**Kick-off: air-driven humanoid skeleton for the apprentice workshop**

Our apprentice centre teaches pneumatics on flat training boards, and visitors walk past them. The instructors want a small humanoid skeleton, driven by compressed air, with all its works in view. They will build one for their own demonstration bench. No more are planned.

**What it must do**
- Stand up from a squat within 2 s, with the head rising at least 50 mm.
- Bow at the waist. Lift each arm sideways and bend each elbow independently.
- Sink into the squat if air or power is lost, taking at least 1 s.
- Let an instructor trigger every movement by hand with the electrics off.
- Have a head with eyes that light.
- Carry nothing in its hands.

**Limits**
- The cabinet allows 550 mm in height and 550 mm in width, with the arms spread.
- It may weigh 3.5 kg at most, so that one person can lift it onto the bench.
- It must survive a visitor's tug of 20 N on a wrist or on the head.
- It works indoors, up to 100 cycles a day.

**What it connects to**
- The bench base has two M4 threaded holes, 82 mm apart from side to side, to hold the figure down.
- Air comes at 6.5 bar through a 6 mm hose; our stock supply fittings are G1/8. The base already has the filter, regulator, soft start and dump valve.
- The base's controller gives 24 V DC and has switched outputs. The figure may draw 14 W.

**Making and upkeep**
Our own machine shop builds it, with one toolmaker. There is no budget of hours for moulds or dies. Parts that wear in the air system must come from catalogues and be changed with hand tools.

**Design reasoning**

## What loads the figure

The hardest moment is the start of the rise. About 2.3 kg sits above the knees, with its centre some 125 mm behind them in the squat. Each knee needs 2.3 × 9.81 × 0.125 / 2 = 1.4 N m.

The second case is the 20 N tug. With the arm nearly straight, the wrist is 186 mm down the arm from the shoulder pivot, which gives 3.7 N m across that joint.

## Choosing the muscle

Each driven joint is a triangle of two links and one linear actuator. At the knee the actuator's pins are 109 mm apart in the squat and 144 mm apart standing, a stroke of 35 mm.

| Option | At the knee | Result |
|---|---|---|
| Braided air muscle | At 25 % contraction, 35 mm needs 140 mm of free muscle; 4 mm remains for both end fittings | Does not fit |
| Cylinder, 8 mm bore | 33 N, less 3.5 N spring and 2 N drag, × 54 mm = 1.5 N m | Almost no margin |
| Cylinder, 10 mm bore | 51 N, less the same, × 54 mm = 2.5 N m | Chosen |

The limbs' six cylinders are 10 × 35, single acting. The waist's is 10 × 25 and double acting, because the trunk's weight draws its rod out in the squat. All follow ISO 6432 and are fitted unopened.

## Seven cylinders on 14 W

A small direct-acting valve takes 2.5 W. Seven would take 17.5 W and six 15 W, so there are five. Each shoulder and elbow has its own 3/2 valve. Both knees and the waist share a 4/2 valve, so the trunk leans back as the legs straighten. The price is that nobody can bow the figure independently of its legs' valve.

Driven hips would need two more cylinders, and a sixth valve to move on their own. Instead each hip is set by hand and clamped against a stop at 15°. An M5 screw, set dry at 5 N m, gives about 5 kN (T / 0.2d). On a fibre washer of 7.3 mm mean radius, with friction of 0.25, that holds 9 N m; a 20 N tug on top of the head asks 20 × 0.26 / 2 = 2.6 N m.

## Sinking without a drop

Standing, the weight is almost balanced over the knees and won't start the squat reliably. Each knee's front port therefore has a check valve. The rising piston squeezes about 3,000 mm³ of air into 700 mm³, which pushes back with 22 N besides the 6 N return spring. When the valve vents, these start the fold; as they fade, body weight takes over. A 0.12 mm restrictor meters the flow both ways.

## What each axis has in hand

| Axis | Travel | Needs | Has at that place |
|---|---|---|---|
| Knee | 24 to 72° | 1.4 N m, squat | 2.5 N m |
| Waist | −15 to 17° | 1.7 kg × 9.81 × 0.04 m = 0.7 N m | 43 N pull × 51 mm = 2.2 N m |
| Shoulder | 10 to 56° | 0.22 kg × 9.81 × 0.085 m = 0.2 N m | 46 N × 14 mm = 0.6 N m |
| Elbow | 27 to 85° | under 0.1 N m | 45 N × 17 mm = 0.8 N m |

The shoulder needs its own stop. Its two levers add up to 132.5 mm, while the cylinder can reach 144 mm, so it would run into dead centre. A hardened 3 mm pin in a groove ends the lift at 56°.

## Pivots in a 20 mm bar

A fork and tongue would load the pivot evenly. But a link of 11.8 mm with its bush flanges and play takes 14 mm, and leaves 3 mm fork cheeks, too thin for an M5 thread. Half laps need only flats, and let the screw engage over about 7 mm of thread.

The cost is a screw held at one end. At 4 N m, with wet threadlocker easing the thread, it pulls with about 5.3 kN (T / 0.15d). Its 6 mm shoulder stands on a ring of only 7.6 mm², so the pressure is 700 MPa, which would crush 6061. Each main pivot therefore has a pressed-in cup of hardened steel. The tug adds 3.7 N m / 9.8 mm³ = 380 MPa at the ring's edge, against a yield of about 1,250 MPa.

The links turn on flanged plastic bushes, which need no oil.

## Pieces, for a run of one

Limbs, posts and crossbars all start as 20 mm bar, turned and then flatted on the mill. That needs no mould or die. In steel they would weigh nearly three times as much and load the knees accordingly.

| Pieces | Material | Process and what it asks |
|---|---|---|
| Limbs, posts, chest, shoulder and pelvis bars, breastbone | aluminium 6061-T6 | turned, milled; flats reachable from a side |
| Neck, belly clevis, mask | aluminium 6061-T6 | milled from solid; inside corners take a cutter's radius |
| Manifolds | aluminium 6061-T6 | milled, drilled, tapped; straight drillings from open faces |
| Feet | mild steel S235, blackened | milled, hollowed from the sole |
| Knee and fork cheeks, valve carrier | aluminium 5052-H32, 3.04 mm | laser-cut flat outlines; fits reamed afterwards |
| Cylinder studs | aluminium 7075-T6 | turned |
| Pivot cups | 42CrMo4, 45 HRC | turned, hardened, ground |
| Rod ends, trunnion | phosphor bronze | turned, cross-tapped |
| Hip washers | phenolic laminate | laser-cut |
| Buffers on the limbs' rods | spring steel | coiled |
| Wiring board | FR4 | etched, soldered |

Cylinders, valves, fittings, bushes, plugs, lamps and screws are bought.

## Air and wires

Air enters the lower manifold through a rotary G1/8 elbow for the 6 mm hose. A 4 mm tube links it to the upper manifold. The five valves ride on the back, where their red overrides can be pressed. The legs' tube loops forward at the belly and has slack for the bow.

Power and control wires climb the legs, with slack at hip and knee, to a board in the open chest. Its sockets differ in pole count, so only the coils' plugs can be swapped with one another. A clip takes the leads' pull. Two amber lamps in series light the eyes.

## Building and servicing it

1. Fit each cylinder with its fittings and, on the limbs, its buffer, and lock its rod end on a length gauge.
2. Build the trunk round the shoulder bar, then breastbone, head, pelvis and waist cylinder.
3. Add the arms, then the leak-tested valve pack.
4. Build the legs from the foot up and clamp them to the pelvis. Push in the tubes and tape the wires to the legs.
5. With the air off, lower the figure into the squat, clamp the hips on their stops and screw both heels down. Only then connect air.

A limb's cylinder comes off with its rear pivot screw, the small screw behind its rod end and its tube.

## Check against the brief

| Target | Verdict |
|---|---|
| Height 550 mm | Met: about 470 mm at its tallest |
| Width 550 mm | Met: about 460 mm, arms spread |
| Mass 3.5 kg | Met by estimate: about 3.0 kg without the knee dampers; to be weighed |
| Head rises 50 mm | Met: about 60 mm by geometry. The hips give 93.5 × (cos 5° − cos 53°) = 37 mm and the trunk the rest |
| Rise within 2 s | To be tested: 35 mm at about 30 mm/s is 1.2 s |
| Sink in at least 1 s | Missed as it stands: 1.4 s by estimate, but not assured if a knee's shut-in air has leaked away. To be tested once the knee dampers are fitted, also with the knees' front ports left open |
| Bow; arms and elbows independent | Met: 32° at the waist, and a valve for each shoulder and elbow; the bow shares the legs' valve |
| Works by hand, electrics off | Open: each valve has an override, but the base's dump valve may vent the air when the electrics are off. The buyer has yet to say whether it can be set by hand to let air through |
| Lit eyes | Met |
| 14 W at 24 V | Not assured: 12.5 W coils + 1.0 W valve lamps + 0.3 W eyes = 13.8 W at exactly 24 V, and 1 % more voltage uses up the 0.2 W to spare. The supply's tolerance must be asked of the buyer; leaving out the valve lamps would save 1.0 W |
| 6.5 bar, 6 mm hose, G1/8 | Met: a G1/8 elbow for 6 mm hose, and fittings rated at 10 bar |
| M4 holes at 82 mm | Met: one through each heel, 41 mm either side of the middle |
| 20 N tug | To be tested; at the shoulder's cup, tightening and tug together work out at 1,080 of 1,250 MPa. At the neck, a tug on top of the head gives 20 N × 88 mm / 51 mm³ = 35 MPa, against a yield of about 240 MPa |
| 100 cycles a day | To be tested |
| Catalogue wear parts, hand tools | Met for cylinders, valves and fittings |
| No dedicated moulds or dies | Met |

Three weak spots remain. If a knee's shut-in air leaks away, the figure folds late and lands harder. By then little air is left under the piston to brake it, and a hand behind the knee could be caught. Before release for making, each knee therefore needs a one-way oil damper that slows only the fold, and only once it is under way, because its drag could otherwise keep the figure standing; the model that follows doesn't have them yet. Still to be worked out are the damper's free travel, its drag against some 1.6 N m late in the fold (1.4 from the weight and 3.5 N × 54 mm = 0.2 from the return spring), and mounts that clear the cylinder, tube and wires. The buffer springs work at about 450 MPa, with little fatigue margin in unpeened wire; their life has to be worked out before release, and peened wire or a softer spring chosen if it falls short. The cylinders' rear caps pass their mounts closely, with 1 mm to spare at the knees and about 0.5 mm at the waist. The bought caps must be measured before the mounts are cut, and the belly clevis's corner rounded to suit.

design.py (build123d, millimetres) builds the pieces and their assembly, and ends with product, the parts list, where each made piece names the folder of its shop programs. Its other words: bodies: what moves as one, the first standing still; joins: how the copies of a body hold; joints: a tree, each at 0 in the pose drawn; stops: copies that meet at the end of a range; loops: pins that close a linkage; springs: their two ends; cables: drawn only; order: each copy with the way it comes from, and how far; show: about six seconds of the product at work; stands: false if it is held, hung or bolted down; mounted: what a wall, door or bench holds; bends: pressed aside as the other moves; yearly: how many are made in a year; spec: the ratings, loads, sizes and flows of such a product; drives: what moves each axis; tools: tool points with their payload. Part 1 of 3:

FILE: design.py
"""Pneumatic humanoid skeleton: seven air cylinders, five valves, a frame of turned and flatted aluminium bar."""
import math
from collections import defaultdict
from contextlib import contextmanager

from build123d import *


# ---------------------------------------------------------------- common sizes
BAR_D = 20  # every limb is turned to this
BAR_R = BAR_D / 2
BAR_EDGE = 0.8  # chamfer on the bars' ends
CENTRE_D, CENTRE_DEPTH, CENTRE_MOUTH = 2.5, 5, 4  # 60 degree centre holes
LEAD = 0.3  # lead-in of bores, spigots and threads
STRIP = 3.04  # aluminium sheet of the cheeks and the valve carrier
CLEAR = {3: 3.4, 4: 4.5, 5: 5.5}  # clearance holes
PITCH = {3: 0.5, 4: 0.7, 5: 0.8}
TIGHT, PLASTIC_TIGHT = 0.02, 0.08  # interference of a dowel, and of a plastic bush or the ribs of a bezel
SLIDE_PLAY = 0.03  # taken off a spigot or the shoulder of a screw
PAST = 30  # how far a cut runs past the bar

# main pivots: an ISO 7379 shoulder screw in two flanged bushes, one flange trapped between the links and one under the screw's head
PIVOT_D, PIVOT_M, PIVOT_LONG, WAIST_PIVOT_LONG = 6, 5, 16, 12
# the screw's shoulder is let into a pressed cup, hardened to yield at 1250 MPa, and stands on its ground floor
# at 4 N m with threadlocker that is 690 MPa on the floor and 150 on the aluminium; 20 N on a wrist adds 380 and 70 at their edges
PIVOT_PILOT, CUP_D, CUP_LONG, CUP_HOLE, CUP_TIGHT, CUP_HRC = 2, 9, 4, 5.1, 0.03, 45
BUSH_OD, BUSH_LONG, SHORT_BUSH_LONG, FLANGE_D, FLANGE_T = 8, 6, 4, 12, 1
BUSH_BORE = 6.03  # once pressed in (E10); a free bush is wider by its interference
END_PLAY = 0.2
HUB, WAIST_HUB = (long - PIVOT_PILOT - 2 * FLANGE_T - END_PLAY for long in (PIVOT_LONG, WAIST_PIVOT_LONG))  # a link's thickness between its bushes
HUB_FACE_D = 14  # spot face under a bush's flange

# The cylinders are ISO 6432 units, fitted as bought (M4 rod, M5 ports, 4 mm eye 6 from the cap, 64 + stroke from pivot to rod thread).
# The limbs' six act one way against their maker's spring; the waist's acts both ways, since the trunk's weight draws its rod out
STROKES, RETURN_N = {"Long": 35, "Short": 25}, (3.5, 6)
# sizes along the axis count from the rear pivot; the M12 threads of nose and tang are left undrawn
BORE, BARREL_D, CAP_D, NOSE_D, ROD_D, ROD_THREAD = 10, 11.3, 15, 12, 4, 12
TANG_W, TANG_BACK, EYE_D, REAR_CAP = 8, 10, 4, (6, 17)
TANG_SWEEP, EYE_RIM = 12, 4  # a mount leaves the standard's radius MR free round the pin, and reaches only this far from it toward the cap
FRONT_CAP = {kind: (37 + stroke, 48 + stroke) for kind, stroke in STROKES.items()}
NOSE_END = {kind: 60 + stroke for kind, stroke in STROKES.items()}
ROD_TIP = {kind: 64 + stroke + ROD_THREAD for kind, stroke in STROKES.items()}
RAIL_TURN = -30  # the waist's switch rail lies to the right, and a little behind
CRIMP_D, CRIMP_GAP, CRIMP_W = 13, 1, 2  # the bead where the barrel is rolled into a cap
PORT_SEAT, PORT_DEPTH, SPANNER_HOLE, PISTON_LONG, SEAL_W, SEAL_ROOT, SEAL_LIP = 6.5, 4.2, 3, 6, 3, 3.5, 0.25
PISTON_FACE, SEAL_Z = REAR_CAP[1] + PISTON_LONG, REAR_CAP[1] + (PISTON_LONG - SEAL_W) / 2
# Pivot to rod end when drawn in. A rod end is locked with its rod right out, on a gauge of this plus the stroke, so that both knees stop together.
CLOSED = {kind: tip - 2 for kind, tip in ROD_TIP.items()}
# buffers: wire, outside diameter, active coils, free length
BUFFERS = {"knee": (0.55, 7.5, 8, 19), "arm": (0.7, 7.5, 6.5, 20)}  # 0.35 and 1.2 N/mm, pressed by 11 and 6 mm at work: 450 and 420 MPa
AIR_BAR = 6.5
AIR_N, PULL_N = (AIR_BAR / 10 * math.pi * (BORE**2 - rod**2) / 4 for rod in (0, ROD_D))
# A check valve shuts the air into each knee's front room: a spring of up to 22 N, which takes over as the body's weight falls off
FRONT_ROOM, GUIDE_D = 700, 6  # mm3 left round the spring's guide with the rod right out
RESTRICTOR = 0.12  # bore at knees and waist
PISTON_SPEED = {"knee": 30, "waist": 25, "arm": 40}  # mm/s under air
STUD_EYE, EYE_PIN_LONG, WASHER_T = 10, 16, 0.8  # what a rear eye with its washers takes of its screw's shoulder, that shoulder, and a washer
STUD_PILOT = EYE_PIN_LONG - STUD_EYE  # the rest stands in the stud's bore and takes the bending off the screw's neck
LOCK_NUT = 2

# rod ends
END_D, END_LONG, END_ROD = 9, 14, 9.5  # the rod crosses END_ROD from the limb's flat
END_FLAT, END_FLAT_W = 4, 8.4  # flat under the lock nut: from the axis, and its width
JOURNAL_D, JOURNAL_WEB, JOURNAL_PLAY, JOURNAL_THREAD = 6, 9, 0.05, 6.2  # the journal runs greased in the limb
NOTCH_W = 10  # notch for the rod end's screw
TRUNNION_D = 5

# foot
FOOT_X, FOOT_W, FOOT_LONG, FOOT_H = 41, 37, 87, 32
HEEL_TOP, INSTEP_END, TOE_H, LEAN = 16, 53, 14.5, 19
INSTEP_H = FOOT_H - (INSTEP_END - HEEL_TOP) * math.tan(math.radians(LEAN))
ANKLE_Y = 36
ANKLE_Z = FOOT_H - (ANKLE_Y - HEEL_TOP) * math.tan(math.radians(LEAN))
ANKLE = Pos(0, -ANKLE_Y, ANKLE_Z) * Rot(LEAN, 0, 0)
SEAT_DEPTH, SEAT_D, ANKLE_HEAD, ANKLE_BORE, ANKLE_THREAD = 3, 20.1, 11, 9.5, 9.5  # shank's seat and its screw from the sole
SOLE_WALL, SOLE_DEPTH, SOLE_R, SOLE_RIB, HEEL_ROOM, HEEL_DEPTH = 2.5, 12, 4.9, 12, 22, 26  # the hollow of the sole
DOWEL_D, DOWEL_LONG, DOWEL_DEPTH, ANKLE_DOWEL = 3, 8, 6, 6.5
HEEL_HOLE_Y, HEEL_BORE, HEEL_BORE_DEPTH = 8, 8, 10

# shank: z from the foot's slope, +x outward
KNEE_Z, SHANK_TOP, SHANK_LAP, SHANK_LAP_FROM = 100, 111, 6, 76
LIMB_FLAT = 2.5  # the long flat of shank and forearm
SHANK_FLAT, RUN_OUT_R, SHANK_PIN = (14.5, 44), 7.94, 19

# thigh: z from the hip, +x outward
THIGH_X, THIGH_LONG, THIGH_TOP, THIGH_END = 53, 93.5, 14.5, 104
TONGUE, TONGUE_END, THIGH_LAP_FROM = 5, 37, 72
HIP_SPIGOT_D, HIP_SPIGOT, HIP_BORE_DEPTH, HIP_THREAD = 10, 5, 5.2, 10
# a pin of the pelvis bar runs in a groove of the thigh; its first end is the working setting, with the body's weight over the knees
HIP_SPAN, HIP_PIN_R, GROOVE_W, GROOVE_DEPTH = (15, 92), 7.5, 3.2, 3.5
HIP_GROOVE_ARC = HIP_SPAN[1] - HIP_SPAN[0] - math.degrees((GROOVE_W - DOWEL_D) / HIP_PIN_R)
CHEEK_Z, CHEEK_BOLTS, CHEEK_PIVOT, CHEEK_W, CHEEK_R = 24, (-4.5, 3), BAR_R + TANG_SWEEP, 10, 1
CHEEK_SPAN = (-8.5, CHEEK_PIVOT + EYE_RIM)
CHEEK_DOWEL_D, CHEEK_DOWEL_OFF, KNEE_DOWEL_LONG, FORK_DOWEL_LONG = 2, 3, 16, 20  # two dowels go through each pair of cheeks, between the bolts
CHEEK_SLOT = 0.3  # a cheek's second dowel stands in a slot, this much longer than wide, that points at the first; its flanks take the torque

# pelvis: z along the posts
PELVIS_END, HIP_WASHER_D, HIP_WASHER_T = 47, 19, 1
HIP_WASHER_BORE = HIP_SPIGOT_D + END_PLAY
HIP_PIN = (Rot(-sum(HIP_SPAN) / 2, 0, 0) * Pos(0, 0, -HIP_PIN_R)).position
DISC_D, DISC_BORE, DISC_T, DISC_HIGH = 11, 5.3, 1.2, 1.3  # DIN 6796 washer under the screw, 1.55 high when free
PELVIS_FLAT, PELVIS_BACK, PELVIS_FLAT_END = 4.5, 5, 34
PELVIS_SCREW_Z, PELVIS_DOWEL_Z, POST_THREAD = 3.5, -3, 7.6
POST_X, POST_Y, POST_FOOT, POST_LAP_TO, POST_TOP = 23, -5.5, -7, 10.5, 98
WAIST_Z, POST_FLAT, POST_FLAT_FROM = 70.5, 1, 44
POST_RELIEF, POST_RELIEF_FROM = 7.5, 85  # room for the valve carrier in a bow
POST_SCREW_Z, POST_SCREW_SEAT, POST_SCREW_THREAD = 16, 9, 9.5  # the screw in a post's outer side
CLEVIS_W, CLEVIS_H, CLEVIS_GAP, CLEVIS_ROOT = 16, 16, 8.2, 7
BELLY_PIVOT = (-24, 1)
CLEVIS_LONG, PRONG_TOP = EYE_RIM - BELLY_PIVOT[0] - PELVIS_FLAT, BELLY_PIVOT[1] + EYE_RIM

# trunk: origin in the middle of the shoulder bar
WAIST_DROP = 87
YOKE_HALF, YOKE_EDGE, YOKE_END_D, YOKE_SEAT = 43.5, 2, 11, 59
YOKE_KEY, YOKE_KEY_LONG, YOKE_THREAD = 7, 4, 9.5  # tenon that carries the breastbone's torque
SPLAY, CHEST_TOP, CHEST_END, CHEST_FLAT, CHEST_FLAT_END = 23, 20, 93, 6, 44
CHEST_AXIS_X, SHOULDER_X, SHOULDER_Z = 62, 63.5, -9.5
CHEST_STEP_Z, CHEST_HEAD_X, CHEST_HEAD_D = -5.7, 75, 8
WAIST_LAP_X, WAIST_TONGUE, WAIST_STEP_Z = POST_X + POST_FLAT + FLANGE_T + END_PLAY / 2, 11.5, -77
CHEST = Pos(CHEST_AXIS_X, 0, SHOULDER_Z) * Rot(0, SPLAY, 0)
BREAST_TILT, BREAST_SEAT, BREAST_END = 50, 7, 68
BREAST_W, BREAST_STEP, BREAST_THREAD, FORK_GAP = 10, 44, 7.5, 14
FORK_SPAN, FORK_W, FORK_BOLTS, FORK_PIN = (50, 90), 12, (55, 63), 80
STUD_X, STUD_Z, STUD_D, STUD_FRONT, STUD_BACK = TANG_SWEEP + 0.5, -2, 9, -7.5, 7
STUD_FACE_D, STUD_FOOT, STUD_M4, STUD_M3 = 10, 2.5, 7.2, 8  # spot face round a stud or spacer, the floor of the stud's socket, and its threads

# neck and mask: the mask's sizes count from the lower edge of its back
NECK_W, NECK_T, NECK_SEAT, NECK_FOOT, NECK_BEND_R, NECK_FLANGE_Y = 15, 4.5, 7.5, (-5.5, 5), 4, 19  # thick enough for a knock on the mask
MASK_Y, MASK_Z, MASK_SCREW_Y = 16.5, 39.5, 4
RIM, RIM_EDGE = 3, [(14, 0), (27, 37), (26, 37), (31.5, 63), (27, 63), (22, 55), (8, 55), (8, 57)]
JAW = [(3, 14, 27, 37), (14, 13.5, 20, 34.5), (23.5, 10, 11.5, 31)]  # depth, half width below and above, height
BROW = [(3, 25.3, 29.7, 34, 55), (9, 22.5, 24.5, 34, 54)]  # depth, half width below and above, from, to
HORN = [(3, [(22, 55), (22, 50), (28.6, 50), (31.5, 63), (27, 63)]), (8, [(23.5, 54.5), (23.5, 50), (25.5, 50), (29.5, 61), (28, 61)])]
NOSE_W, NOSE_SIDE = 21, [(3, 30), (23.5, 30), (23.5, 33), (20, 53), (15, 55), (3, 55)]
NOSE_PANEL, NOSE_RECESS = (16, 32, 52, 21.5), (16, 41, 52, 19.5)  # width, from, to, depth of the floor; a ledge lies between them
NOSE_HOLE_W, NOSE_HOLE_Z, NOSE_HOLE_R = 9, 38.5, 1.7  # a hexagon
NOSE_GROOVE_W, NOSE_GROOVE_TO, NOSE_GROOVE_DEPTH = 6, 48, 18
BRIDGE_NOTCH, MOUTH_PANEL, PANEL_R = (6, 53.5, 60, 9), (16, 5, 18, 14.5), 2  # width, from, to, depth of the floor
CREST_BEVEL = 1.5
EYE_X, EYE_Z, EYE_BOSS_D, EYE_BOSS, EYE_HOLE_D = 17.5, 45, 14.5, 12, 6.5
EYE_RING, EYE_CUP_D, EYE_EDGE = 13.5, 10.5, 0.8
EYE_WEB = 11.5  # webs close the clefts between eye and nose and between eye and cheek
MOUTH_W, MOUTH_Z, MOUTH_R, MOUTH_DEPTH, SLIT_W, SLIT_H, SLIT_Z = 30, (5, 23), 12, 16, 15, 3.4, 7.7
CHIN_W, CHIN_Z, CHIN_FRONT, CHIN_R = 22, (-8.5, 5), 28, 5
HOLLOW = [(0, 9, 19, 6, 36), (13, 7.5, 14, 6, 31.5)]  # depth, half width below and above, from, to
BROW_HOLLOW, NOSE_HOLLOW = (44, 35, 51, 6), (15, 25, 51, 16.5)  # width, from, to, depth
WIRE_WAY = (36, 30, 41, BROW_HOLLOW[3])  # this pocket opens the jaw's hollow into the brow's for the eyes' wires
RIB_SLOT, RIB_SLOT_W, RIB_SLOT_DEPTH = ((13, 9), (22, 33.5)), 3.4, 4
BROW_SLOT, BROW_SLOT_Z, BROW_SLOT_W, BROW_SLOT_DEPTH = (10.5, 22), 53, 2, 2
LEAD_CLIP_Z, LEAD_CLIP_W, LEAD_CLIP_D, LEAD_CLIP_T = 19, 10, 2, 1  # a clip in the hollow pinches the eyes' lead

# upper arm: z from the shoulder, +x outward
ARM_Y, ARM_TOP, ARM_LONG, ARM_END = CHEST_FLAT + FLANGE_T + HUB / 2, 9.5, 94.5, 105
ARM_FRONT_END, ARM_SIDE, ARM_SIDE_END, ARM_LAP, ARM_LAP_FROM = 66, 8.5, 59, 6, 77
ARM_PIN, ARM_STUD_Z = 81, 15
ARM_SPIGOT_D, ARM_SPIGOT, ARM_SPIGOT_HOLE = 5, 12, 13.5  # the elbow stud's spigot
SPIGOT_GROOVE_D, SPIGOT_GROOVE_W = 4, 3.2  # the set screw's tip stands in this groove
SHOULDER_PLANE = ARM_Y + HUB / 2 + END_ROD
# a hardened pin of the chest bar runs in a groove of the upper arm, whose second end stops the arm short of the cylinder's dead centre
SHOULDER_SPAN, SHOULDER_PIN_R, SHOULDER_PIN_TURN, SHOULDER_PIN_LONG = (6, 56), 8, 8, 10
SHOULDER_PIN = (Rot(0, -SHOULDER_PIN_TURN, 0) * Pos(0, 0, -SHOULDER_PIN_R)).position
SHOULDER_GROOVE_ARC = SHOULDER_SPAN[1] - SHOULDER_SPAN[0] - math.degrees((GROOVE_W - DOWEL_D) / SHOULDER_PIN_R)
SHOULDER_GROOVE_TURN = sum(SHOULDER_SPAN) / 2 - SHOULDER_PIN_TURN

# forearm: z from the elbow, +x outward
FOREARM_X, FOREARM_TAIL, FOREARM_LONG, FOREARM_PIN = 11.5, 11, 103, 68.5
FOREARM_LAP, FOREARM_LAP_TO, FOREARM_FLAT = FOREARM_X - ARM_LAP - FLANGE_T, 20, (22, 85)
ELBOW_PLANE = FOREARM_X + LIMB_FLAT + END_ROD
SHOULDER_STUD = SHOULDER_PLANE - STUD_EYE / 2 - STUD_FOOT
ELBOW_STUD = ELBOW_PLANE - STUD_EYE / 2 - ARM_SIDE

# valve pack: a manifold's z points to its coils, its y from the valves' face to the back
CARRIER_Y, CARRIER_T, CARRIER_HALF, CARRIER_EAR_R, CARRIER_R = 17, STRIP, 33, 4.5, 2
CARRIER_SCREW, CARRIER_SPACER, CARRIER_THREAD = (39.5, -62), 10, 8.2
# all ten leads of the board pack to 5.5 across, and a P-clip drawn down to 5 takes their pull
CLIP_Z, CLIP_D, CLIP_W, CLIP_T, CLIP_SCREW, CLIP_END = -80, 5, 10, 1.2, 10, 15
LOWER_Z, UPPER_Z, VALVE_PITCH = -92.5, -69.5, 24
MANIFOLD_T, MANIFOLD_H = 19, 22
LOWER_HALF, UPPER_HALF, LOWER_STATIONS, UPPER_STATIONS = 44, 34, (-1, 0, 1), (-0.5, 0.5)
MANIFOLD_BOLT_IN, MANIFOLD_BOLT_Z, MANIFOLD_BORE, MANIFOLD_BORE_DEPTH = 4.5, 6, 6, 5.5
GALLERY_D, GALLERY_Y, GALLERY_Z, FEED_D, WORK_Z, OUTLET_Y = 6, -11, -3.5, 2.5, 3.5, -11
GALLERY_PAST, OUTLET_DEPTH, OUTLET_THREAD, VALVE_THREAD = 1.5, 8.8, 5.5, 5.8
FOUR_WAY_X = 5  # the legs' valve, in the middle, has a work port to each side
G18_D, G18_PITCH, G18_DRILL, G18_DEPTH = 9.728, 0.907, 8.8, 6.5  # ISO 228 G1/8
VALVE_SCREWS = ((7.5, -7.5), (-7.5, 7))
VALVE_W, VALVE_T, OVERRIDE_D, OVERRIDE_Z = 23.5, 20, 9.5, -2
GASKET_T = 0.8  # as squeezed from 1 mm
COIL_W, COIL_LONG, COIL_Y, COIL_Z, SLEEVE_D = 22, 30, 10, 30, 9
PLUG_W, PLUG_H, PLUG_T, PLUG_DROP, PLUG_NECK_D, PLUG_NECK = 21.5, 23, 19, 3.5, 16, 11  # industrial form B
PLUG_SEAM = 0.2  # the mould's parting line down its back
LAMP_PLATE, LAMP_H = 5, 11
BOARD_W, BOARD_H, BOARD_T, BOARD_Z, BOARD_SPACER = 30, 40, 1.6, -39, 5  # its sockets face the open chest
BOARD_HOLES, BOARD_HOLE_D = ((0, -16), (0, 16)), 3.2
BOARD_SOCKETS = {  # middle and kind
    "right elbow": (-10.8, 1.5, "Coil"), "left shoulder": (-3.6, 1.5, "Coil"), "legs": (3.6, 1.5, "Coil"), "left elbow": (10.8, 1.5, "Coil"),
    "supply": (-8, -6.5, "Supply"), "relays": (6, -6.5, "Relay"), "eyes": (-9.5, -15, "Eye"), "right shoulder": (9.5, -15, "Coil"),
}
POLES = {"Coil": 2, "Eye": 3, "Supply": 4, "Relay": 6}  # only the coils' plugs are alike, and to swap those harms nothing
PH_PITCH, PH_END, PH_W, PH_HIGH, PH_MATED, PH_WALL, PH_FLOOR = 2, 1.95, 4.5, 6, 8, 0.5, 1.5  # JST PH, upright
TUBE_D, TAPE_W, TAPE_T = 4, 5, 0.3
WIRE_D, COILED_D, CORE_D = 1.3, 2.2, 0.8  # two or three twisted 0.6 cores, or one supply wire; a coiled lead, and each of its two cores
GLAND_SEAL_D, GLAND_SEAL_LONG, GLAND_SQUEEZE = 6, 4.8, 0.3  # each plug's gland presses a rubber seal down to 4, which then grips the lead
BASE_PLUG_AT, BASE_PLUG_LONG, BASE_PLUG_H, BASE_PLUG_PITCH = (-3, 6), 14, 7, 3  # each leg's leads end in a plug that lies behind its heel

RIGHT, LEFT = -1, 1
SIDE = {RIGHT: "right", LEFT: "left"}
KNEE = {RIGHT: 25, LEFT: 70}
HIP = {RIGHT: 36, LEFT: 61}
WAIST = -14
SHOULDER = {RIGHT: 20, LEFT: 19}
ELBOW = {RIGHT: 71, LEFT: 76}

X, Y, Z = Vector(1, 0, 0), Vector(0, 1, 0), Vector(0, 0, 1)
UP = (Align.CENTER, Align.CENTER, Align.MIN)
CUT = Mode.SUBTRACT


# ---------------------------------------------------------------- features
def block(xs, ys, zs, mode=Mode.ADD):
    """A box between the given bounds."""
    with Locations((sum(xs) / 2, sum(ys) / 2, sum(zs) / 2)):
        Box(*(abs(b - a) for a, b in (xs, ys, zs)), mode=mode)


def flat(side, height, start, end):
    """Mills the bar's side ("+x", "-y", ...) down to that height over the axis, from z = start to end."""
    sign = 1 if side[0] == "+" else -1
    depth, across = (sign * height, sign * PAST), (-PAST, PAST)
    block(*((depth, across) if side[1] == "x" else (across, depth)), (start, end), CUT)


def turned(outline, at=(0, 0, 0), along=Z, mode=Mode.ADD):
    """A body of revolution from its (radius, height) outline."""
    with BuildPart() as body:
        with BuildSketch(Plane.XZ):
            Polygon(*outline, align=None)
        revolve(axis=Axis.Z)
    add(body.part.moved(Location(Plane(at, z_dir=along))), mode=mode)


def pin(d, start, end, at=(0, 0, 0), along=Z, edge=0, mode=Mode.ADD):
    """A cylinder, with both ends chamfered by edge."""
    r = d / 2
    rim = [(r - edge, start), (r, start + edge), (r, end - edge), (r - edge, end)] if edge else [(r, start), (r, end)]
    turned([(0, start), *rim, (0, end)], at, along, mode)


def hole(d, depth, at, along, lead=LEAD, point=True):
    """A drilled hole, from a face at `at` inward, with its lead-in and the drill's point."""
    r = d / 2
    mouth = [(r + lead, 0), (r, lead)] if lead else [(r, 0)]
    turned([(0, 0), *mouth, (r, depth), (0, depth + (0.3 * d if point else 0))], at, along, CUT)


def tapped(d, depth, at, along, pitch=None, core=None, lead=LEAD):
    """A blind thread, and the tap drill's hole that runs on past it."""
    pitch = pitch or PITCH[d]
    hole(core or d - pitch, depth + 2 * pitch, at, along, 0)
    hole(d, depth, at, along, lead, False)


def spot_face(d, at, outward):
    pin(d, 0, PAST, at, outward, mode=CUT)


def centre_hole(z, inward):
    hole(CENTRE_D, CENTRE_DEPTH, (0, 0, z), inward, 0)
    turned([(0, 0), (CENTRE_MOUTH / 2, 0), (0, CENTRE_MOUTH / 2 / math.tan(math.radians(30)))], (0, 0, z), inward, CUT)


def limb(start, end, centres=(True, True)):
    """The turned blank of a limb."""
    pin(BAR_D, start, end, edge=BAR_EDGE)
    for z, inward, drilled in zip((start, end), (Z, -Z), centres):
        if drilled:
            centre_hole(z, inward)


def bush_seat(at, along, long):
    """The reamed bore for a pair of bushes, with a lead-in at each end."""
    r = BUSH_OD / 2
    turned([(0, 0), (r + LEAD, 0), (r, LEAD), (r, long - LEAD), (r + LEAD, long), (0, long)], at, along, CUT)


def pivot_seat(at, along):
    """The through thread for a pivot screw, and the recess for its cup."""
    hole(PIVOT_M, BAR_D, at, along, 0)
    hole(CUP_D, CUP_LONG, at, along, point=False)


def stop_groove(face, radius, middle, arc):
    """The groove for a stop pin, about the origin of a plane that faces into the piece."""
    with BuildPart() as groove:
        with BuildSketch(face):
            with BuildLine(mode=Mode.PRIVATE) as track:
                CenterArc((0, 0), radius, middle - arc / 2, arc)
            SlotArc(track.edge(), GROOVE_W)
        extrude(amount=GROOVE_DEPTH)
    add(groove.part, mode=CUT)


def cheek_dowels(bolts):
    """Their places along and across a cheek."""
    return [(sum(bolts) / 2, k * CHEEK_DOWEL_OFF) for k in SIDE]


def hexagon(across, start, end, at=(0, 0, 0), along=Z, mode=Mode.ADD):
    with BuildPart() as prism:
        with BuildSketch(Plane.XY.offset(start)):
            RegularPolygon(across / 2, 6, major_radius=False)
        extrude(amount=end - start)
    add(prism.part.moved(Location(Plane(at, z_dir=along))), mode=mode)


def mirrored(part):
    with BuildPart() as other:
        add(mirror(part, Plane.YZ, mode=Mode.PRIVATE))
    return other.part


def both_halves(half):
    """An outline from its right half."""
    return [*half, *((-x, z) for x, z in reversed(half))]


def on_chest(point):
    """A point of the trunk in the left chest bar's own coordinates."""
    return (CHEST.inverse() * Pos(point)).position


# ---------------------------------------------------------------- legs
FOOT_SIDE = [(0, 0), (0, FOOT_H), (-HEEL_TOP, FOOT_H), (-INSTEP_END, INSTEP_H), (-FOOT_LONG, TOE_H), (-FOOT_LONG, 0)]


def make_foot():
    inner, rib = FOOT_W / 2 - SOLE_WALL, SOLE_RIB / 2
    with BuildPart() as foot:
        with BuildSketch(Plane.YZ):
            Polygon(*FOOT_SIDE, align=None)
        extrude(amount=FOOT_W / 2, both=True)
        with BuildSketch() as sole:  # a rib is left for the heel screw
            with Locations((0, -FOOT_LONG / 2)):
                Rectangle(2 * inner, FOOT_LONG - 2 * SOLE_WALL)
            SlotCenterToCenter(2 * HEEL_HOLE_Y, SOLE_RIB, rotation=90, mode=CUT)
            fillet([v for v in sole.vertices() if v.Y > -SOLE_WALL - 1 or v.Y < -HEEL_ROOM - rib], SOLE_R)
        extrude(amount=SOLE_DEPTH, mode=CUT)
        with BuildSketch():
            with Locations(*((k * (inner + rib) / 2, -(HEEL_ROOM + SOLE_WALL) / 2) for k in SIDE)):
                RectangleRounded(inner - rib, HEEL_ROOM - SOLE_WALL, SOLE_R)
        extrude(amount=HEEL_DEPTH, mode=CUT)
        hole(CLEAR[4], FOOT_H, (0, -HEEL_HOLE_Y, FOOT_H), -Z, 0)  # M4 screw into the base
        hole(HEEL_BORE, HEEL_BORE_DEPTH, (0, -HEEL_HOLE_Y, FOOT_H), -Z, point=False)
        seat, down = (lambda x, z: (ANKLE * Pos(x, 0, z)).position), -Plane(ANKLE).z_dir
        hole(SEAT_D, SEAT_DEPTH, seat(0, 0), down, point=False)
        hole(CLEAR[5], ANKLE_HEAD, seat(0, -SEAT_DEPTH), down, 0)
        spot_face(ANKLE_BORE, seat(0, -ANKLE_HEAD), down)
        for k in SIDE:  # either hole takes the dowel, so that one foot serves both legs
            hole(DOWEL_D - TIGHT, DOWEL_DEPTH, seat(k * ANKLE_DOWEL, -SEAT_DEPTH), down)
    return foot.part


def rod_end_bearing(z):
    """Reamed bearing of a rod end across the long flat, and the notch for its screw."""
    flat("-x", JOURNAL_WEB - LIMB_FLAT, z - NOTCH_W / 2, z + NOTCH_W / 2)
    hole(JOURNAL_D, JOURNAL_WEB, (LIMB_FLAT, 0, z), -X)


def make_shank():
    with BuildPart() as shank:
        limb(-SEAT_DEPTH, SHANK_TOP, (False, True))
        flat("+x", SHANK_LAP, SHANK_LAP_FROM, SHANK_TOP)
        with BuildSketch(Plane.XZ):
            with Locations((LIMB_FLAT + RUN_OUT_R, sum(SHANK_FLAT) / 2)):
                SlotCenterToCenter(SHANK_FLAT[1] - SHANK_FLAT[0], 2 * RUN_OUT_R, rotation=90)
        extrude(amount=PAST, both=True, mode=CUT)
        rod_end_bearing(SHANK_PIN)
        pivot_seat((SHANK_LAP, 0, KNEE_Z), -X)
        tapped(5, ANKLE_THREAD, (0, 0, -SEAT_DEPTH), Z)
        hole(DOWEL_D + TIGHT, DOWEL_DEPTH, (-ANKLE_DOWEL, 0, -SEAT_DEPTH), Z)
    return shank.part


def make_left_thigh():
    with BuildPart() as thigh:
        limb(-THIGH_END, THIGH_TOP, (True, False))
        for side in ("+x", "-x"):
            flat(side, TONGUE, -TONGUE_END, THIGH_TOP)
        flat("-x", TONGUE, -THIGH_END, -THIGH_LAP_FROM)
        spot_face(HUB_FACE_D, (HUB - TONGUE, 0, -THIGH_LONG), X)
        bush_seat((-TONGUE, 0, -THIGH_LONG), X, HUB)
        hole(HIP_SPIGOT_D, HIP_BORE_DEPTH, (-TONGUE, 0, 0), X, point=False)
        hole(CLEAR[5], 2 * TONGUE, (-TONGUE, 0, 0), X, 0)
        stop_groove(Plane.YZ.offset(-TONGUE), HIP_PIN_R, -90, HIP_GROOVE_ARC)
        for y in CHEEK_BOLTS:
            hole(CLEAR[3], 2 * TONGUE, (-TONGUE, y, -CHEEK_Z), X, 0)
        for y, z in cheek_dowels(CHEEK_BOLTS):
            hole(CHEEK_DOWEL_D, 2 * TONGUE, (-TONGUE, y, z - CHEEK_Z), X)
    return thigh.part


def make_right_thigh():
    return mirrored(make_left_thigh())


def cheek(span, width, bolts, pivot, pivot_d, relief=CHEEK_R):
    """The corner that a cylinder's cap swings past is rounded to `relief`."""
    with BuildPart() as strip:
        with BuildSketch() as outline:
            with Locations((sum(span) / 2, 0)):
                Rectangle(span[1] - span[0], width)
            for corner in ((x, k * width / 2, 0) for x in span for k in SIDE):
                fillet(outline.vertices().sort_by_distance(corner)[0], relief if corner == (span[1], -width / 2, 0) else CHEEK_R)
            with Locations(*((x, 0) for x in bolts)):
                Circle(CLEAR[3] / 2, mode=CUT)
            first, second = cheek_dowels(bolts)
            with Locations(first):
                Circle((CHEEK_DOWEL_D + TIGHT) / 2, mode=CUT)
            with Locations(second):
                SlotCenterToCenter(CHEEK_SLOT, CHEEK_DOWEL_D + SLIDE_PLAY, rotation=90, mode=CUT)
            with Locations((pivot, 0)):
                Circle(pivot_d / 2, mode=CUT)
        extrude(amount=STRIP)
    return strip.part


def make_knee_cheek():
    return cheek(CHEEK_SPAN, CHEEK_W, CHEEK_BOLTS, CHEEK_PIVOT, EYE_D, EYE_RIM)


# ---------------------------------------------------------------- pelvis
def make_pelvis_bar():
    with BuildPart() as bar:
        pin(BAR_D, -PELVIS_END, PELVIS_END, along=X, edge=LEAD)
        pin(HIP_SPIGOT_D - JOURNAL_PLAY, -PELVIS_END - HIP_SPIGOT, PELVIS_END + HIP_SPIGOT, along=X, edge=LEAD)
        for k in SIDE:
            tapped(5, HIP_THREAD, (k * (PELVIS_END + HIP_SPIGOT), 0, 0), -k * X)
            hole(DOWEL_D - TIGHT, DOWEL_DEPTH, HIP_PIN + k * X * PELVIS_END, -k * X, LEAD / 2)
        for across in ((-PAST, -PELVIS_FLAT), (PELVIS_BACK, PAST)):
            block((-PELVIS_FLAT_END, PELVIS_FLAT_END), across, (-PAST, PAST), CUT)
        for x in (-POST_X, 0, POST_X):
            hole(CLEAR[4], PELVIS_FLAT + PELVIS_BACK, (x, -PELVIS_FLAT, PELVIS_SCREW_Z), Y, 0)
            hole(DOWEL_D - TIGHT, DOWEL_DEPTH, (x, -PELVIS_FLAT, PELVIS_DOWEL_Z), Y)
    return bar.part


def make_hip_washer():
    """The hip's pin stands in its gap, and keeps it from turning."""
    with BuildPart() as washer:
        with BuildSketch():
            Circle(HIP_WASHER_D / 2)
            Circle(HIP_WASHER_BORE / 2, mode=CUT)
            Rectangle(HIP_WASHER_D, GROOVE_W, align=(Align.MIN, Align.CENTER), mode=CUT)
        extrude(amount=HIP_WASHER_T)
    return washer.part


def make_left_post():
    lap = -POST_Y - PELVIS_FLAT
    with BuildPart() as post:
        limb(POST_FOOT, POST_TOP, (False, False))
        flat("+y", lap, POST_FOOT, POST_LAP_TO)
        flat("+y", POST_RELIEF, POST_RELIEF_FROM, POST_TOP)
        flat("+x", POST_FLAT, POST_FLAT_FROM, POST_TOP)
        flat("-x", WAIST_HUB - POST_FLAT, POST_FLAT_FROM, POST_TOP)
        bush_seat((POST_FLAT, 0, WAIST_Z), -X, WAIST_HUB)
        tapped(4, POST_THREAD, (0, lap, PELVIS_SCREW_Z), -Y)
        hole(DOWEL_D + TIGHT, DOWEL_DEPTH, (0, lap, PELVIS_DOWEL_Z), -Y)
        spot_face(CHEST_HEAD_D, (POST_SCREW_SEAT, 0, POST_SCREW_Z), X)
        tapped(4, POST_SCREW_THREAD, (POST_SCREW_SEAT, 0, POST_SCREW_Z), -X)
    return post.part


def make_right_post():
    return mirrored(make_left_post())


def make_belly_clevis():
    face = -PELVIS_FLAT
    with BuildPart() as clevis:
        block((-CLEVIS_W / 2, CLEVIS_W / 2), (face - CLEVIS_LONG, face), (-CLEVIS_H / 2, CLEVIS_H / 2))
        block((-CLEVIS_GAP / 2, CLEVIS_GAP / 2), (face - PAST, face - CLEVIS_ROOT), (-PAST, PAST), CUT)
        block((-PAST, PAST), (face - PAST, face - CLEVIS_ROOT), (PRONG_TOP, PAST), CUT)
        hole(EYE_D, CLEVIS_W, (CLEVIS_W / 2, *BELLY_PIVOT), -X)
        hole(4, CLEVIS_ROOT, (0, face, PELVIS_SCREW_Z), -Y, point=False)
        hole(DOWEL_D + TIGHT, CLEVIS_ROOT, (0, face, PELVIS_DOWEL_Z), -Y, point=False)
    return clevis.part


# ---------------------------------------------------------------- trunk
def make_left_chest_bar():
    across = on_chest((1, 0, 0)) - on_chest((0, 0, 0))
    with BuildPart() as cuts:  # square to the trunk, not to the bar
        block((0, YOKE_SEAT), (-PAST, PAST), (CHEST_STEP_Z, PAST))
        block((0, YOKE_SEAT + YOKE_KEY_LONG + END_PLAY), (-PAST, PAST), (-YOKE_KEY / 2, YOKE_KEY / 2))
        block((0, WAIST_LAP_X), (-PAST, PAST), (-WAIST_DROP - PAST, -WAIST_DROP + PAST))
        block((WAIST_LAP_X + WAIST_TONGUE, YOKE_SEAT), (-PAST, PAST), (-WAIST_DROP - PAST, WAIST_STEP_Z))
    with BuildPart() as bar:
        limb(-CHEST_END, CHEST_TOP, (False, True))
        for side in ("+y", "-y"):
            flat(side, CHEST_FLAT, -CHEST_FLAT_END, CHEST_TOP)
        add(cuts.part.moved(CHEST.inverse()), mode=CUT)
        spot_face(CHEST_HEAD_D, on_chest((CHEST_HEAD_X, 0, 0)), across)
        hole(CLEAR[4], PAST, on_chest((YOKE_SEAT, 0, 0)), across, 0)
        pivot_seat(on_chest((WAIST_LAP_X, 0, -WAIST_DROP)), across)
        pivot_seat(on_chest((SHOULDER_X, CHEST_FLAT, SHOULDER_Z)), -Y)
        hole(DOWEL_D - TIGHT, DOWEL_DEPTH + 1, on_chest(SHOULDER_PIN + (SHOULDER_X, CHEST_FLAT, SHOULDER_Z)), -Y, LEAD / 2)
        boss = on_chest((CARRIER_SCREW[0], CARRIER_Y - CARRIER_SPACER, CARRIER_SCREW[1]))
        spot_face(STUD_FACE_D, boss, Y)
        tapped(4, CARRIER_THREAD, boss, -Y)
    return bar.part


def make_right_chest_bar():
    return mirrored(make_left_chest_bar())


def make_shoulder_bar():
    tip, key = YOKE_SEAT + YOKE_KEY_LONG, (YOKE_KEY - JOURNAL_PLAY) / 2
    with BuildPart() as seats:  # breastbone and neck lie in slots on opposite sides
        block((-BREAST_W / 2 - JOURNAL_PLAY, BREAST_W / 2 + JOURNAL_PLAY), (-PAST, PAST), (-PAST, -BREAST_SEAT))
        block((-NECK_W / 2 - END_PLAY, NECK_W / 2 + END_PLAY), (-PAST, PAST), (NECK_SEAT, PAST))
        pin(CLEAR[4], -PAST, PAST)
    with BuildPart() as bar:
        pin(BAR_D, -YOKE_HALF, YOKE_HALF, along=X, edge=YOKE_EDGE)
        pin(YOKE_END_D, -tip, tip, along=X, edge=LEAD)
        add(seats.part.moved(Rot(-BREAST_TILT, 0, 0)), mode=CUT)
        for k in SIDE:
            tapped(4, YOKE_THREAD, (k * tip, 0, 0), -k * X)
            for up in (1, -1):
                block((k * YOKE_SEAT, k * tip), (-PAST, PAST), (up * key, up * PAST), CUT)
            spot_face(STUD_FACE_D, (k * STUD_X, STUD_BACK, STUD_Z), Y)
            hole(STUD_D, STUD_BACK - STUD_FOOT, (k * STUD_X, STUD_BACK, STUD_Z), -Y, 0, False)
            spot_face(CHEST_HEAD_D, (k * STUD_X, STUD_FRONT, STUD_Z), -Y)
            hole(CLEAR[4], BAR_D, (k * STUD_X, STUD_BACK, STUD_Z), -Y, 0)
    return bar.part


def make_breastbone():
    with BuildPart() as bone:
        limb(-BREAST_END, -BREAST_SEAT, (True, False))
        for side in ("+x", "-x"):
            flat(side, BREAST_W / 2, -BREAST_STEP, 0)
            flat(side, FORK_GAP / 2, -BREAST_END, -BREAST_STEP)
        tapped(4, BREAST_THREAD, (0, 0, -BREAST_SEAT), -Z)
        for s in FORK_BOLTS:
            hole(CLEAR[3], FORK_GAP, (FORK_GAP / 2, 0, -s), -X, 0)
        for s, y in cheek_dowels(FORK_BOLTS):
            hole(CHEEK_DOWEL_D, FORK_GAP, (FORK_GAP / 2, y, -s), -X)
    return bone.part


def make_fork_cheek():
    return cheek(FORK_SPAN, FORK_W, FORK_BOLTS, FORK_PIN, TRUNNION_D)


NECK_TURN = 90 - BREAST_TILT  # the lower bend; the upper one is square
NECK_FOOT_PLANE = Rot(-BREAST_TILT, 0, 0) * Pos(0, 0, NECK_SEAT)
NECK_KNEE = (NECK_FOOT_PLANE * Pos(0, -NECK_FOOT[1], NECK_BEND_R + NECK_T)).position  # centre of the lower bend
NECK_FRONT = NECK_KNEE.Y - NECK_BEND_R - NECK_T


def make_neck():
    r, outer = NECK_BEND_R, NECK_BEND_R + NECK_T
    low, high = (NECK_KNEE.Y, NECK_KNEE.Z), (NECK_KNEE.Y, MASK_Z - outer)
    foot = lambda s, h: tuple((NECK_FOOT_PLANE * Pos(0, -s, h)).position)[1:]
    with BuildPart() as neck:
        with BuildSketch(Plane.YZ):
            with BuildLine():
                Polyline(foot(NECK_FOOT[1], NECK_T), foot(NECK_FOOT[0], NECK_T), foot(NECK_FOOT[0], 0), foot(NECK_FOOT[1], 0))
                Polyline((high[0], MASK_Z), (NECK_FLANGE_Y, MASK_Z), (NECK_FLANGE_Y, MASK_Z - NECK_T), (high[0], MASK_Z - NECK_T))
                for radius in (r, outer):
                    CenterArc(low, radius, 180, NECK_TURN)
                    Line((low[0] - radius, low[1]), (high[0] - radius, high[1]))
                    CenterArc(high, radius, 90, 90)
            make_face()
        extrude(amount=NECK_W / 2, both=True)
        hole(CLEAR[4], NECK_T, NECK_FOOT_PLANE.position, Plane(NECK_FOOT_PLANE).z_dir, 0, False)
        hole(CLEAR[3], NECK_T, (0, MASK_Y - MASK_SCREW_Y, MASK_Z), -Z, 0, False)
    return neck.part


def make_mask():
    at_depth = Plane.XZ.offset
    with BuildPart() as chin:
        block((-CHIN_W / 2, CHIN_W / 2), (-CHIN_FRONT, NECK_FRONT - MASK_Y), CHIN_Z)
        fillet(chin.edges().filter_by(Axis.Y) + chin.faces().sort_by(Axis.Y)[0].edges(), CHIN_R)
    with BuildPart() as eyes:
        with BuildSketch(at_depth(RIM)):
            with Locations((0, EYE_Z)):
                Rectangle(2 * EYE_X, EYE_WEB)
                with Locations((-EYE_X, 0), (EYE_X, 0)):
                    Circle(EYE_BOSS_D / 2)
        extrude(amount=EYE_RING - RIM)
        chamfer(eyes.faces().sort_by(Axis.Y)[0].edges(), EYE_EDGE)
        for k in SIDE:
            block((0, k * (EYE_X + EYE_WEB / 2)), (-RIM, EYE_EDGE - EYE_RING), (BROW[0][3], EYE_Z))
            spot_face(EYE_CUP_D, (k * EYE_X, -EYE_BOSS, EYE_Z), -Y)
    with BuildPart() as mask:
        with BuildSketch(Plane.XZ):
            Polygon(*both_halves(RIM_EDGE), align=None)
        extrude(amount=RIM)
        crest = [edge for edge in mask.edges().filter_by(Axis.X).group_by(Axis.Y)[-1] if abs(edge.center().Z - RIM_EDGE[-1][1]) < 0.1]
        chamfer(crest, CREST_BEVEL)
        for depth, low, high, top in JAW:
            with BuildSketch(at_depth(depth)):
                Polygon(*both_halves([(low, 0), (high, top)]), align=None)
        loft(ruled=True)
        for depth, low, high, start, top in BROW:
            with BuildSketch(at_depth(depth)):
                Polygon(*both_halves([(low, start), (high, top)]), align=None)
        loft(ruled=True)
        for k in SIDE:
            for depth, outline in HORN:
                with BuildSketch(at_depth(depth)):
                    Polygon(*[(k * x, z) for x, z in outline][::k], align=None)
            loft(ruled=True)
        add(eyes.part)
        with BuildSketch(Plane.YZ):
            Polygon(*[(-depth, z) for depth, z in NOSE_SIDE][::-1], align=None)
        extrude(amount=NOSE_W / 2, both=True)
        for width, start, top, depth in (NOSE_PANEL, NOSE_RECESS, BRIDGE_NOTCH, MOUTH_PANEL):
            with BuildSketch(at_depth(depth)):
                with Locations((0, (start + top) / 2)):
                    RectangleRounded(width, top - start, PANEL_R)
            extrude(amount=PAST, mode=CUT)
        with BuildSketch(at_depth(NOSE_GROOVE_DEPTH)):
            with Locations((0, (NOSE_HOLE_Z + NOSE_GROOVE_TO) / 2)):
                SlotCenterToCenter(NOSE_GROOVE_TO - NOSE_HOLE_Z, NOSE_GROOVE_W, rotation=90)
        extrude(amount=PAST, mode=CUT)
        with BuildSketch(at_depth(MOUTH_DEPTH)) as mouth:
            with Locations((0, sum(MOUTH_Z) / 2)):
                Rectangle(MOUTH_W, MOUTH_Z[1] - MOUTH_Z[0])
            fillet(mouth.vertices().group_by(Axis.Y)[-1], MOUTH_R)
            fillet(mouth.vertices().group_by(Axis.Y)[0], 2)
        extrude(amount=PAST, mode=CUT)
        add(chin.part)
        # the back is hollow, with a rib and a slot along each cheek
        for depth, low, high, start, top in HOLLOW:
            with BuildSketch(at_depth(depth)) as room:
                Polygon(*both_halves([(low, start), (high, top)]), align=None)
                fillet(room.vertices(), 2.5)
        loft(ruled=True, mode=CUT)
        for width, start, top, depth in (BROW_HOLLOW, WIRE_WAY, NOSE_HOLLOW):
            with BuildSketch(Plane.XZ):
                with Locations((0, (start + top) / 2)):
                    RectangleRounded(width, top - start, 3)
            extrude(amount=depth, mode=CUT)
        with BuildSketch(Plane.XZ):
            (x0, z0), (x1, z1) = RIB_SLOT
            for k in SIDE:
                SlotCenterPoint((k * (x0 + x1) / 2, (z0 + z1) / 2), (k * x1, z1), RIB_SLOT_W)
        extrude(amount=RIB_SLOT_DEPTH, mode=CUT)
        with BuildSketch(Plane.XZ):
            with Locations(*((k * sum(BROW_SLOT) / 2, BROW_SLOT_Z) for k in SIDE)):
                SlotCenterToCenter(BROW_SLOT[1] - BROW_SLOT[0], BROW_SLOT_W)
        extrude(amount=BROW_SLOT_DEPTH, mode=CUT)
        with BuildSketch(Plane.XZ) as openings:
            with Locations((0, NOSE_HOLE_Z)):
                RegularPolygon(NOSE_HOLE_W / 2, 6, major_radius=False, rotation=30)
            fillet(openings.vertices(), NOSE_HOLE_R)
            with Locations((0, SLIT_Z)):
                SlotOverall(SLIT_W, SLIT_H)
            with Locations((-EYE_X, EYE_Z), (EYE_X, EYE_Z)):
                Circle(EYE_HOLE_D / 2)
        extrude(amount=PAST, mode=CUT)
        hole(3, HOLLOW[0][3] + 1, (0, -MASK_SCREW_Y, 0), Z, 0, False)
    return mask.part


# ---------------------------------------------------------------- arms
def make_left_upper_arm():
    with BuildPart() as arm:
        limb(-ARM_END, ARM_TOP, (True, False))
        flat("+y", HUB / 2, -ARM_END, ARM_TOP)
        flat("-y", HUB / 2, -ARM_FRONT_END, ARM_TOP)
        flat("+x", ARM_SIDE, -ARM_SIDE_END, ARM_TOP)
        flat("+x", ARM_LAP, -ARM_END, -ARM_LAP_FROM)
        bush_seat((0, HUB / 2, 0), -Y, HUB)
        stop_groove(Plane((0, -HUB / 2, 0), x_dir=-Z, z_dir=Y), SHOULDER_PIN_R, SHOULDER_GROOVE_TURN, SHOULDER_GROOVE_ARC)
        spot_face(HUB_FACE_D, (ARM_LAP - HUB, 0, -ARM_LONG), -X)
        bush_seat((ARM_LAP, 0, -ARM_LONG), -X, HUB)
        flat("-y", JOURNAL_WEB - HUB / 2, -ARM_PIN - NOTCH_W / 2, -ARM_PIN + NOTCH_W / 2)
        hole(JOURNAL_D, JOURNAL_WEB, (0, HUB / 2, -ARM_PIN), -Y)
        hole(ARM_SPIGOT_D, ARM_SPIGOT_HOLE, (ARM_SIDE, 0, -ARM_STUD_Z), -X)
        hole(3, HUB, (0, HUB / 2, -ARM_STUD_Z), -Y, 0)
    return arm.part


def make_right_upper_arm():
    return mirrored(make_left_upper_arm())


def make_forearm():
    with BuildPart() as arm:
        limb(-FOREARM_LONG, FOREARM_TAIL)
        flat("-x", FOREARM_LAP, -FOREARM_LAP_TO, FOREARM_TAIL)
        flat("+x", LIMB_FLAT, -FOREARM_FLAT[1], -FOREARM_FLAT[0])
        rod_end_bearing(-FOREARM_PIN)
        pivot_seat((-FOREARM_LAP, 0, 0), X)
    return arm.part


# ---------------------------------------------------------------- pivots and cylinder mounts
def make_pivot_cup():
    with BuildPart() as cup:
        pin(CUP_D + CUP_TIGHT, -CUP_LONG, 0, edge=LEAD)
        hole(PIVOT_D, PIVOT_PILOT, (0, 0, 0), -Z, point=False)
        hole(CUP_HOLE, CUP_LONG, (0, 0, 0), -Z, 0)
    return cup.part


def eye_seat(z):
    """In a stud's end, the bore for its screw's shoulder and the thread below it; the screw is tightened to 0.8 N m."""
    tapped(3, STUD_M3, (0, 0, z - STUD_PILOT), -Z, lead=0)
    hole(EYE_D, STUD_PILOT, (0, 0, z), -Z, point=False)


def make_shoulder_stud():
    with BuildPart() as stud:
        pin(STUD_D - JOURNAL_PLAY, 0, SHOULDER_STUD, edge=LEAD)
        tapped(4, STUD_M4, (0, 0, 0), Z)
        eye_seat(SHOULDER_STUD)
    return stud.part


def make_elbow_stud():
    with BuildPart() as stud:
        pin(STUD_D, 0, ELBOW_STUD, edge=LEAD)
        pin(ARM_SPIGOT_D - SLIDE_PLAY, -ARM_SPIGOT, 1, edge=LEAD)
        with Locations((0, 0, -ARM_SIDE)):
            Cylinder(ARM_SPIGOT_D, SPIGOT_GROOVE_W, mode=CUT)
            Cylinder(SPIGOT_GROOVE_D / 2, SPIGOT_GROOVE_W)
        eye_seat(ELBOW_STUD)
    return stud.part


def rod_seat(z):
    """The cross thread for a piston rod, and the flat for its lock nut."""
    block((END_FLAT, PAST), (-PAST, PAST), (z - END_FLAT_W / 2, z + END_FLAT_W / 2), CUT)
    hole(ROD_D, END_D, (END_FLAT, 0, z), -X, 0)


def make_rod_end():
    with BuildPart() as end:
        pin(END_D, 0, END_LONG, edge=LEAD)
        pin(JOURNAL_D - JOURNAL_PLAY, -JOURNAL_WEB - END_PLAY, 1, edge=LEAD)
        tapped(3, JOURNAL_THREAD, (0, 0, -JOURNAL_WEB - END_PLAY), Z, lead=0)
        rod_seat(END_ROD)
    return end.part


def make_fork_trunnion():
    half = (FORK_GAP - END_PLAY) / 2
    with BuildPart() as end:
        pin(END_D, -half, half, edge=LEAD)
        pin(TRUNNION_D - JOURNAL_PLAY, -half - STRIP, half + STRIP, edge=LEAD)
        rod_seat(0)
    return end.part


def coil_spring(name):
    wire, outside, _, _, fitted = COILS[name]
    with BuildPart() as spring:
        Cylinder(outside / 2, fitted, align=UP)
        Cylinder(outside / 2 - wire, fitted, align=UP, mode=CUT)
    return spring.part


def make_right_knee_spring():
    return coil_spring("Right knee spring")


def make_left_knee_spring():
    return coil_spring("Left knee spring")


def make_right_shoulder_spring():
    return coil_spring("Right shoulder spring")


def make_left_shoulder_spring():
    return coil_spring("Left shoulder spring")

def make_right_elbow_spring():
    return coil_spring("Right elbow spring")


def make_left_elbow_spring():
    return coil_spring("Left elbow spring")


# ---------------------------------------------------------------- valve pack
def manifold_bolts(half):
    return [k * (half - MANIFOLD_BOLT_IN) for k in SIDE]


def gallery_depth(half, stations, ports):
    """From two ends the drills meet in the middle; from one, the drill passes the last valve."""
    return half + GALLERY_PAST + (0 if len(ports) > 1 else max(stations) * VALVE_PITCH)


def work_ports(station):
    return [station * VALVE_PITCH] if station else [k * FOUR_WAY_X for k in SIDE]


def manifold(half, stations, ports):
    """A gallery feeds each valve; each work port leads to an M5 outlet beside the valve's coil."""
    with BuildPart() as bar:
        block((-half, half), (-MANIFOLD_T, 0), (-MANIFOLD_H / 2, MANIFOLD_H / 2))
        for k in ports:
            mouth = (k * half, GALLERY_Y, GALLERY_Z)
            tapped(G18_D, G18_DEPTH, mouth, -k * X, G18_PITCH, G18_DRILL)
            hole(GALLERY_D, gallery_depth(half, stations, ports), mouth, -k * X, 0)
        for x in (s * VALVE_PITCH for s in stations):
            hole(FEED_D, -GALLERY_Y, (x, 0, GALLERY_Z), -Y, 0)
            for dx, z in VALVE_SCREWS:
                tapped(3, VALVE_THREAD, (x + dx, 0, z), -Y)
        for x in (x for s in stations for x in work_ports(s)):
            hole(FEED_D, -OUTLET_Y, (x, 0, WORK_Z), -Y, 0)
            hole(5 - PITCH[5], OUTLET_DEPTH, (x, OUTLET_Y, MANIFOLD_H / 2), -Z, 0)
            hole(5, OUTLET_THREAD, (x, OUTLET_Y, MANIFOLD_H / 2), -Z, point=False)
        for x in manifold_bolts(half):
            hole(CLEAR[3], MANIFOLD_T, (x, 0, MANIFOLD_BOLT_Z), -Y, 0)
            hole(MANIFOLD_BORE, MANIFOLD_BORE_DEPTH, (x, 0, MANIFOLD_BOLT_Z), -Y, point=False)
    return bar.part


def make_lower_manifold():
    return manifold(LOWER_HALF, LOWER_STATIONS, (RIGHT, LEFT))


def make_upper_manifold():
    return manifold(UPPER_HALF, UPPER_STATIONS, (LEFT,))


CARRIER_BOLTS = [(x, LOWER_Z - MANIFOLD_BOLT_Z) for x in manifold_bolts(LOWER_HALF)] + [(x, UPPER_Z + MANIFOLD_BOLT_Z) for x in manifold_bolts(UPPER_HALF)]
CARRIER_HANGERS = [(k * CARRIER_SCREW[0], CARRIER_SCREW[1]) for k in SIDE]
CARRIER_POSTS = [(x, BOARD_Z + z) for x, z in BOARD_HOLES]
CARRIER_THREADS = [*CARRIER_POSTS, (CLIP_SCREW, CLIP_Z)]


def carrier_outline():
    """The carrier in the flat, with ears for its screws and a tongue for the board."""
    e, low, top = CARRIER_EAR_R, LOWER_Z - MANIFOLD_H / 2, CARRIER_SCREW[1] + CARRIER_EAR_R
    tongue_z, ear_z = CARRIER_POSTS[1][1], CARRIER_BOLTS[1][1]
    half = [(LOWER_HALF, low), (LOWER_HALF, ear_z + e), (CARRIER_HALF, ear_z + e), (CARRIER_HALF, top - 2 * e - 1), (LOWER_HALF, top - 2 * e - 1), (LOWER_HALF, top)]
    return both_halves([*half, (e, top), (e, tongue_z + e)])


def make_valve_carrier():
    with BuildPart() as plate:
        with BuildSketch() as outline:
            Polygon(*carrier_outline(), align=None)
            fillet(outline.vertices(), CARRIER_R)
            for places, d in ((CARRIER_BOLTS, CLEAR[3]), (CARRIER_HANGERS, CLEAR[4]), (CARRIER_THREADS, 3)):
                with Locations(*places):
                    Circle(d / 2, mode=CUT)
        extrude(amount=CARRIER_T)
    return plate.part


def make_wiring_board():
    with BuildPart() as board:
        with BuildSketch():
            Rectangle(BOARD_W, BOARD_H)
            with Locations(*BOARD_HOLES):
                Circle(BOARD_HOLE_D / 2, mode=CUT)
        extrude(amount=BOARD_T)
    return board.part


# ---------------------------------------------------------------- bought: fasteners and bearings
CAP_HEAD = {3: (5.5, 2.5), 4: (7, 3), 5: (8.5, 4)}  # head and key
NUTS = {"ISO4032 M3": (3, 5.5, 2.4), "ISO10511 M3": (3, 5.5, 4), "ISO4035 M4": (4, 7, LOCK_NUT)}
SHOULDER_SCREWS = {PIVOT_D: (PIVOT_M, 9.5, 3.86, 2.4, 10, 4.5), EYE_D: (3, 7, 2.2, 1.5, 7, 3)}  # size and length of thread, neck and head


def make_cap_screw(d, long):
    head, key = CAP_HEAD[d]
    with BuildPart() as screw:
        turned([(0, -long), (0.38 * d, -long), (d / 2, 0.12 * d - long), (d / 2, 0), (head / 2, 0), (head / 2, 0.9 * d), (0.45 * head, d), (0, d)])
        hexagon(key, 0.45 * d, d, mode=CUT)
    return screw.part


def make_pan_screw(long):
    with BuildPart() as screw:
        turned([(0, -long), (1.5, -long), (1.5, 0), (2.8, 0), (2.8, 1.4), (1.6, 2.4), (0, 2.4)])
        block((-1.4, 1.4), (-0.35, 0.35), (1, 3), CUT)
        block((-0.35, 0.35), (-1.4, 1.4), (1, 3), CUT)
    return screw.part


def make_set_screw():
    with BuildPart() as screw:
        turned([(0, -4), (1.15, -4), (1.5, -3.64), (1.5, 0), (0, 0)])
        hexagon(1.5, -1.5, 0, mode=CUT)
    return screw.part


def make_shoulder_screw(d, long):
    m, thread, neck_d, neck, head, high = SHOULDER_SCREWS[d]
    with BuildPart() as screw:
        pin(m, -thread, -neck, edge=LEAD)
        pin(neck_d, -neck, 0)
        pin(d - SLIDE_PLAY, 0, long)
        pin(head, long, long + high, edge=LEAD)
        hexagon(d / 2, long + high / 2, long + high, mode=CUT)
    return screw.part


def make_nut(name):
    d, across, high = NUTS[name]
    with BuildPart() as nut:
        hexagon(across, 0, high)
        pin(d, 0, high, mode=CUT)
    return nut.part


def make_ring(bore, outside, high):
    with BuildPart() as ring:
        Cylinder(outside / 2, high, align=UP)
        Cylinder(bore / 2, high, align=UP, mode=CUT)
    return ring.part


def make_disc_spring():
    inner, outer = DISC_BORE / 2, DISC_D / 2
    with BuildPart() as disc:
        turned([(inner, DISC_HIGH - DISC_T), (outer - 0.5, 0), (outer, 0), (outer, DISC_T), (inner + 0.5, DISC_HIGH), (inner, DISC_HIGH)])
    return disc.part


def make_cable_clip():
    r = CLIP_D / 2
    with BuildPart() as clip:
        block((0, CLIP_END), (-CLIP_W / 2, CLIP_W / 2), (0, 2 * CLIP_T))
        fillet(clip.edges().filter_by(Axis.Z).group_by(Axis.X)[-1], 4)
        pin(2 * (r + CLIP_T), -CLIP_W / 2, CLIP_W / 2, (0, 0, r + CLIP_T), Y)
        pin(CLIP_D, -PAST, PAST, (0, 0, r + CLIP_T), Y, mode=CUT)
        pin(4.4, -PAST, PAST, (CLIP_SCREW, 0, 0), mode=CUT)
    return clip.part


def make_lead_clip():
    half, r = LEAD_CLIP_W / 2, LEAD_CLIP_D / 2
    with BuildPart() as clip:
        block((-half, half), (-half, half), (0, LEAD_CLIP_T))
        block((-r - LEAD_CLIP_T, r + LEAD_CLIP_T), (-3, 3), (0, 2 * (r + LEAD_CLIP_T)))
        fillet(clip.edges().filter_by(Axis.Y).group_by(Axis.Z)[-1], r)
        pin(LEAD_CLIP_D, -PAST, PAST, (0, 0, r + LEAD_CLIP_T), Y, mode=CUT)
        block((-r / 2, r / 2), (-PAST, PAST), (r + LEAD_CLIP_T, PAST), CUT)
    return clip.part


def make_dowel(d, long):
    with BuildPart() as dowel:
        pin(d, 0, long, edge=d / 10)
    return dowel.part


def make_bush(long):
    bore, r, end = (BUSH_BORE + PLASTIC_TIGHT) / 2, (BUSH_OD + PLASTIC_TIGHT) / 2, FLANGE_T - long
    with BuildPart() as bush:
        turned([(bore, end), (r - LEAD, end), (r, end + 0.5), (r, 0), (FLANGE_D / 2, 0), (FLANGE_D / 2, FLANGE_T), (bore, FLANGE_T)])
    return bush.part
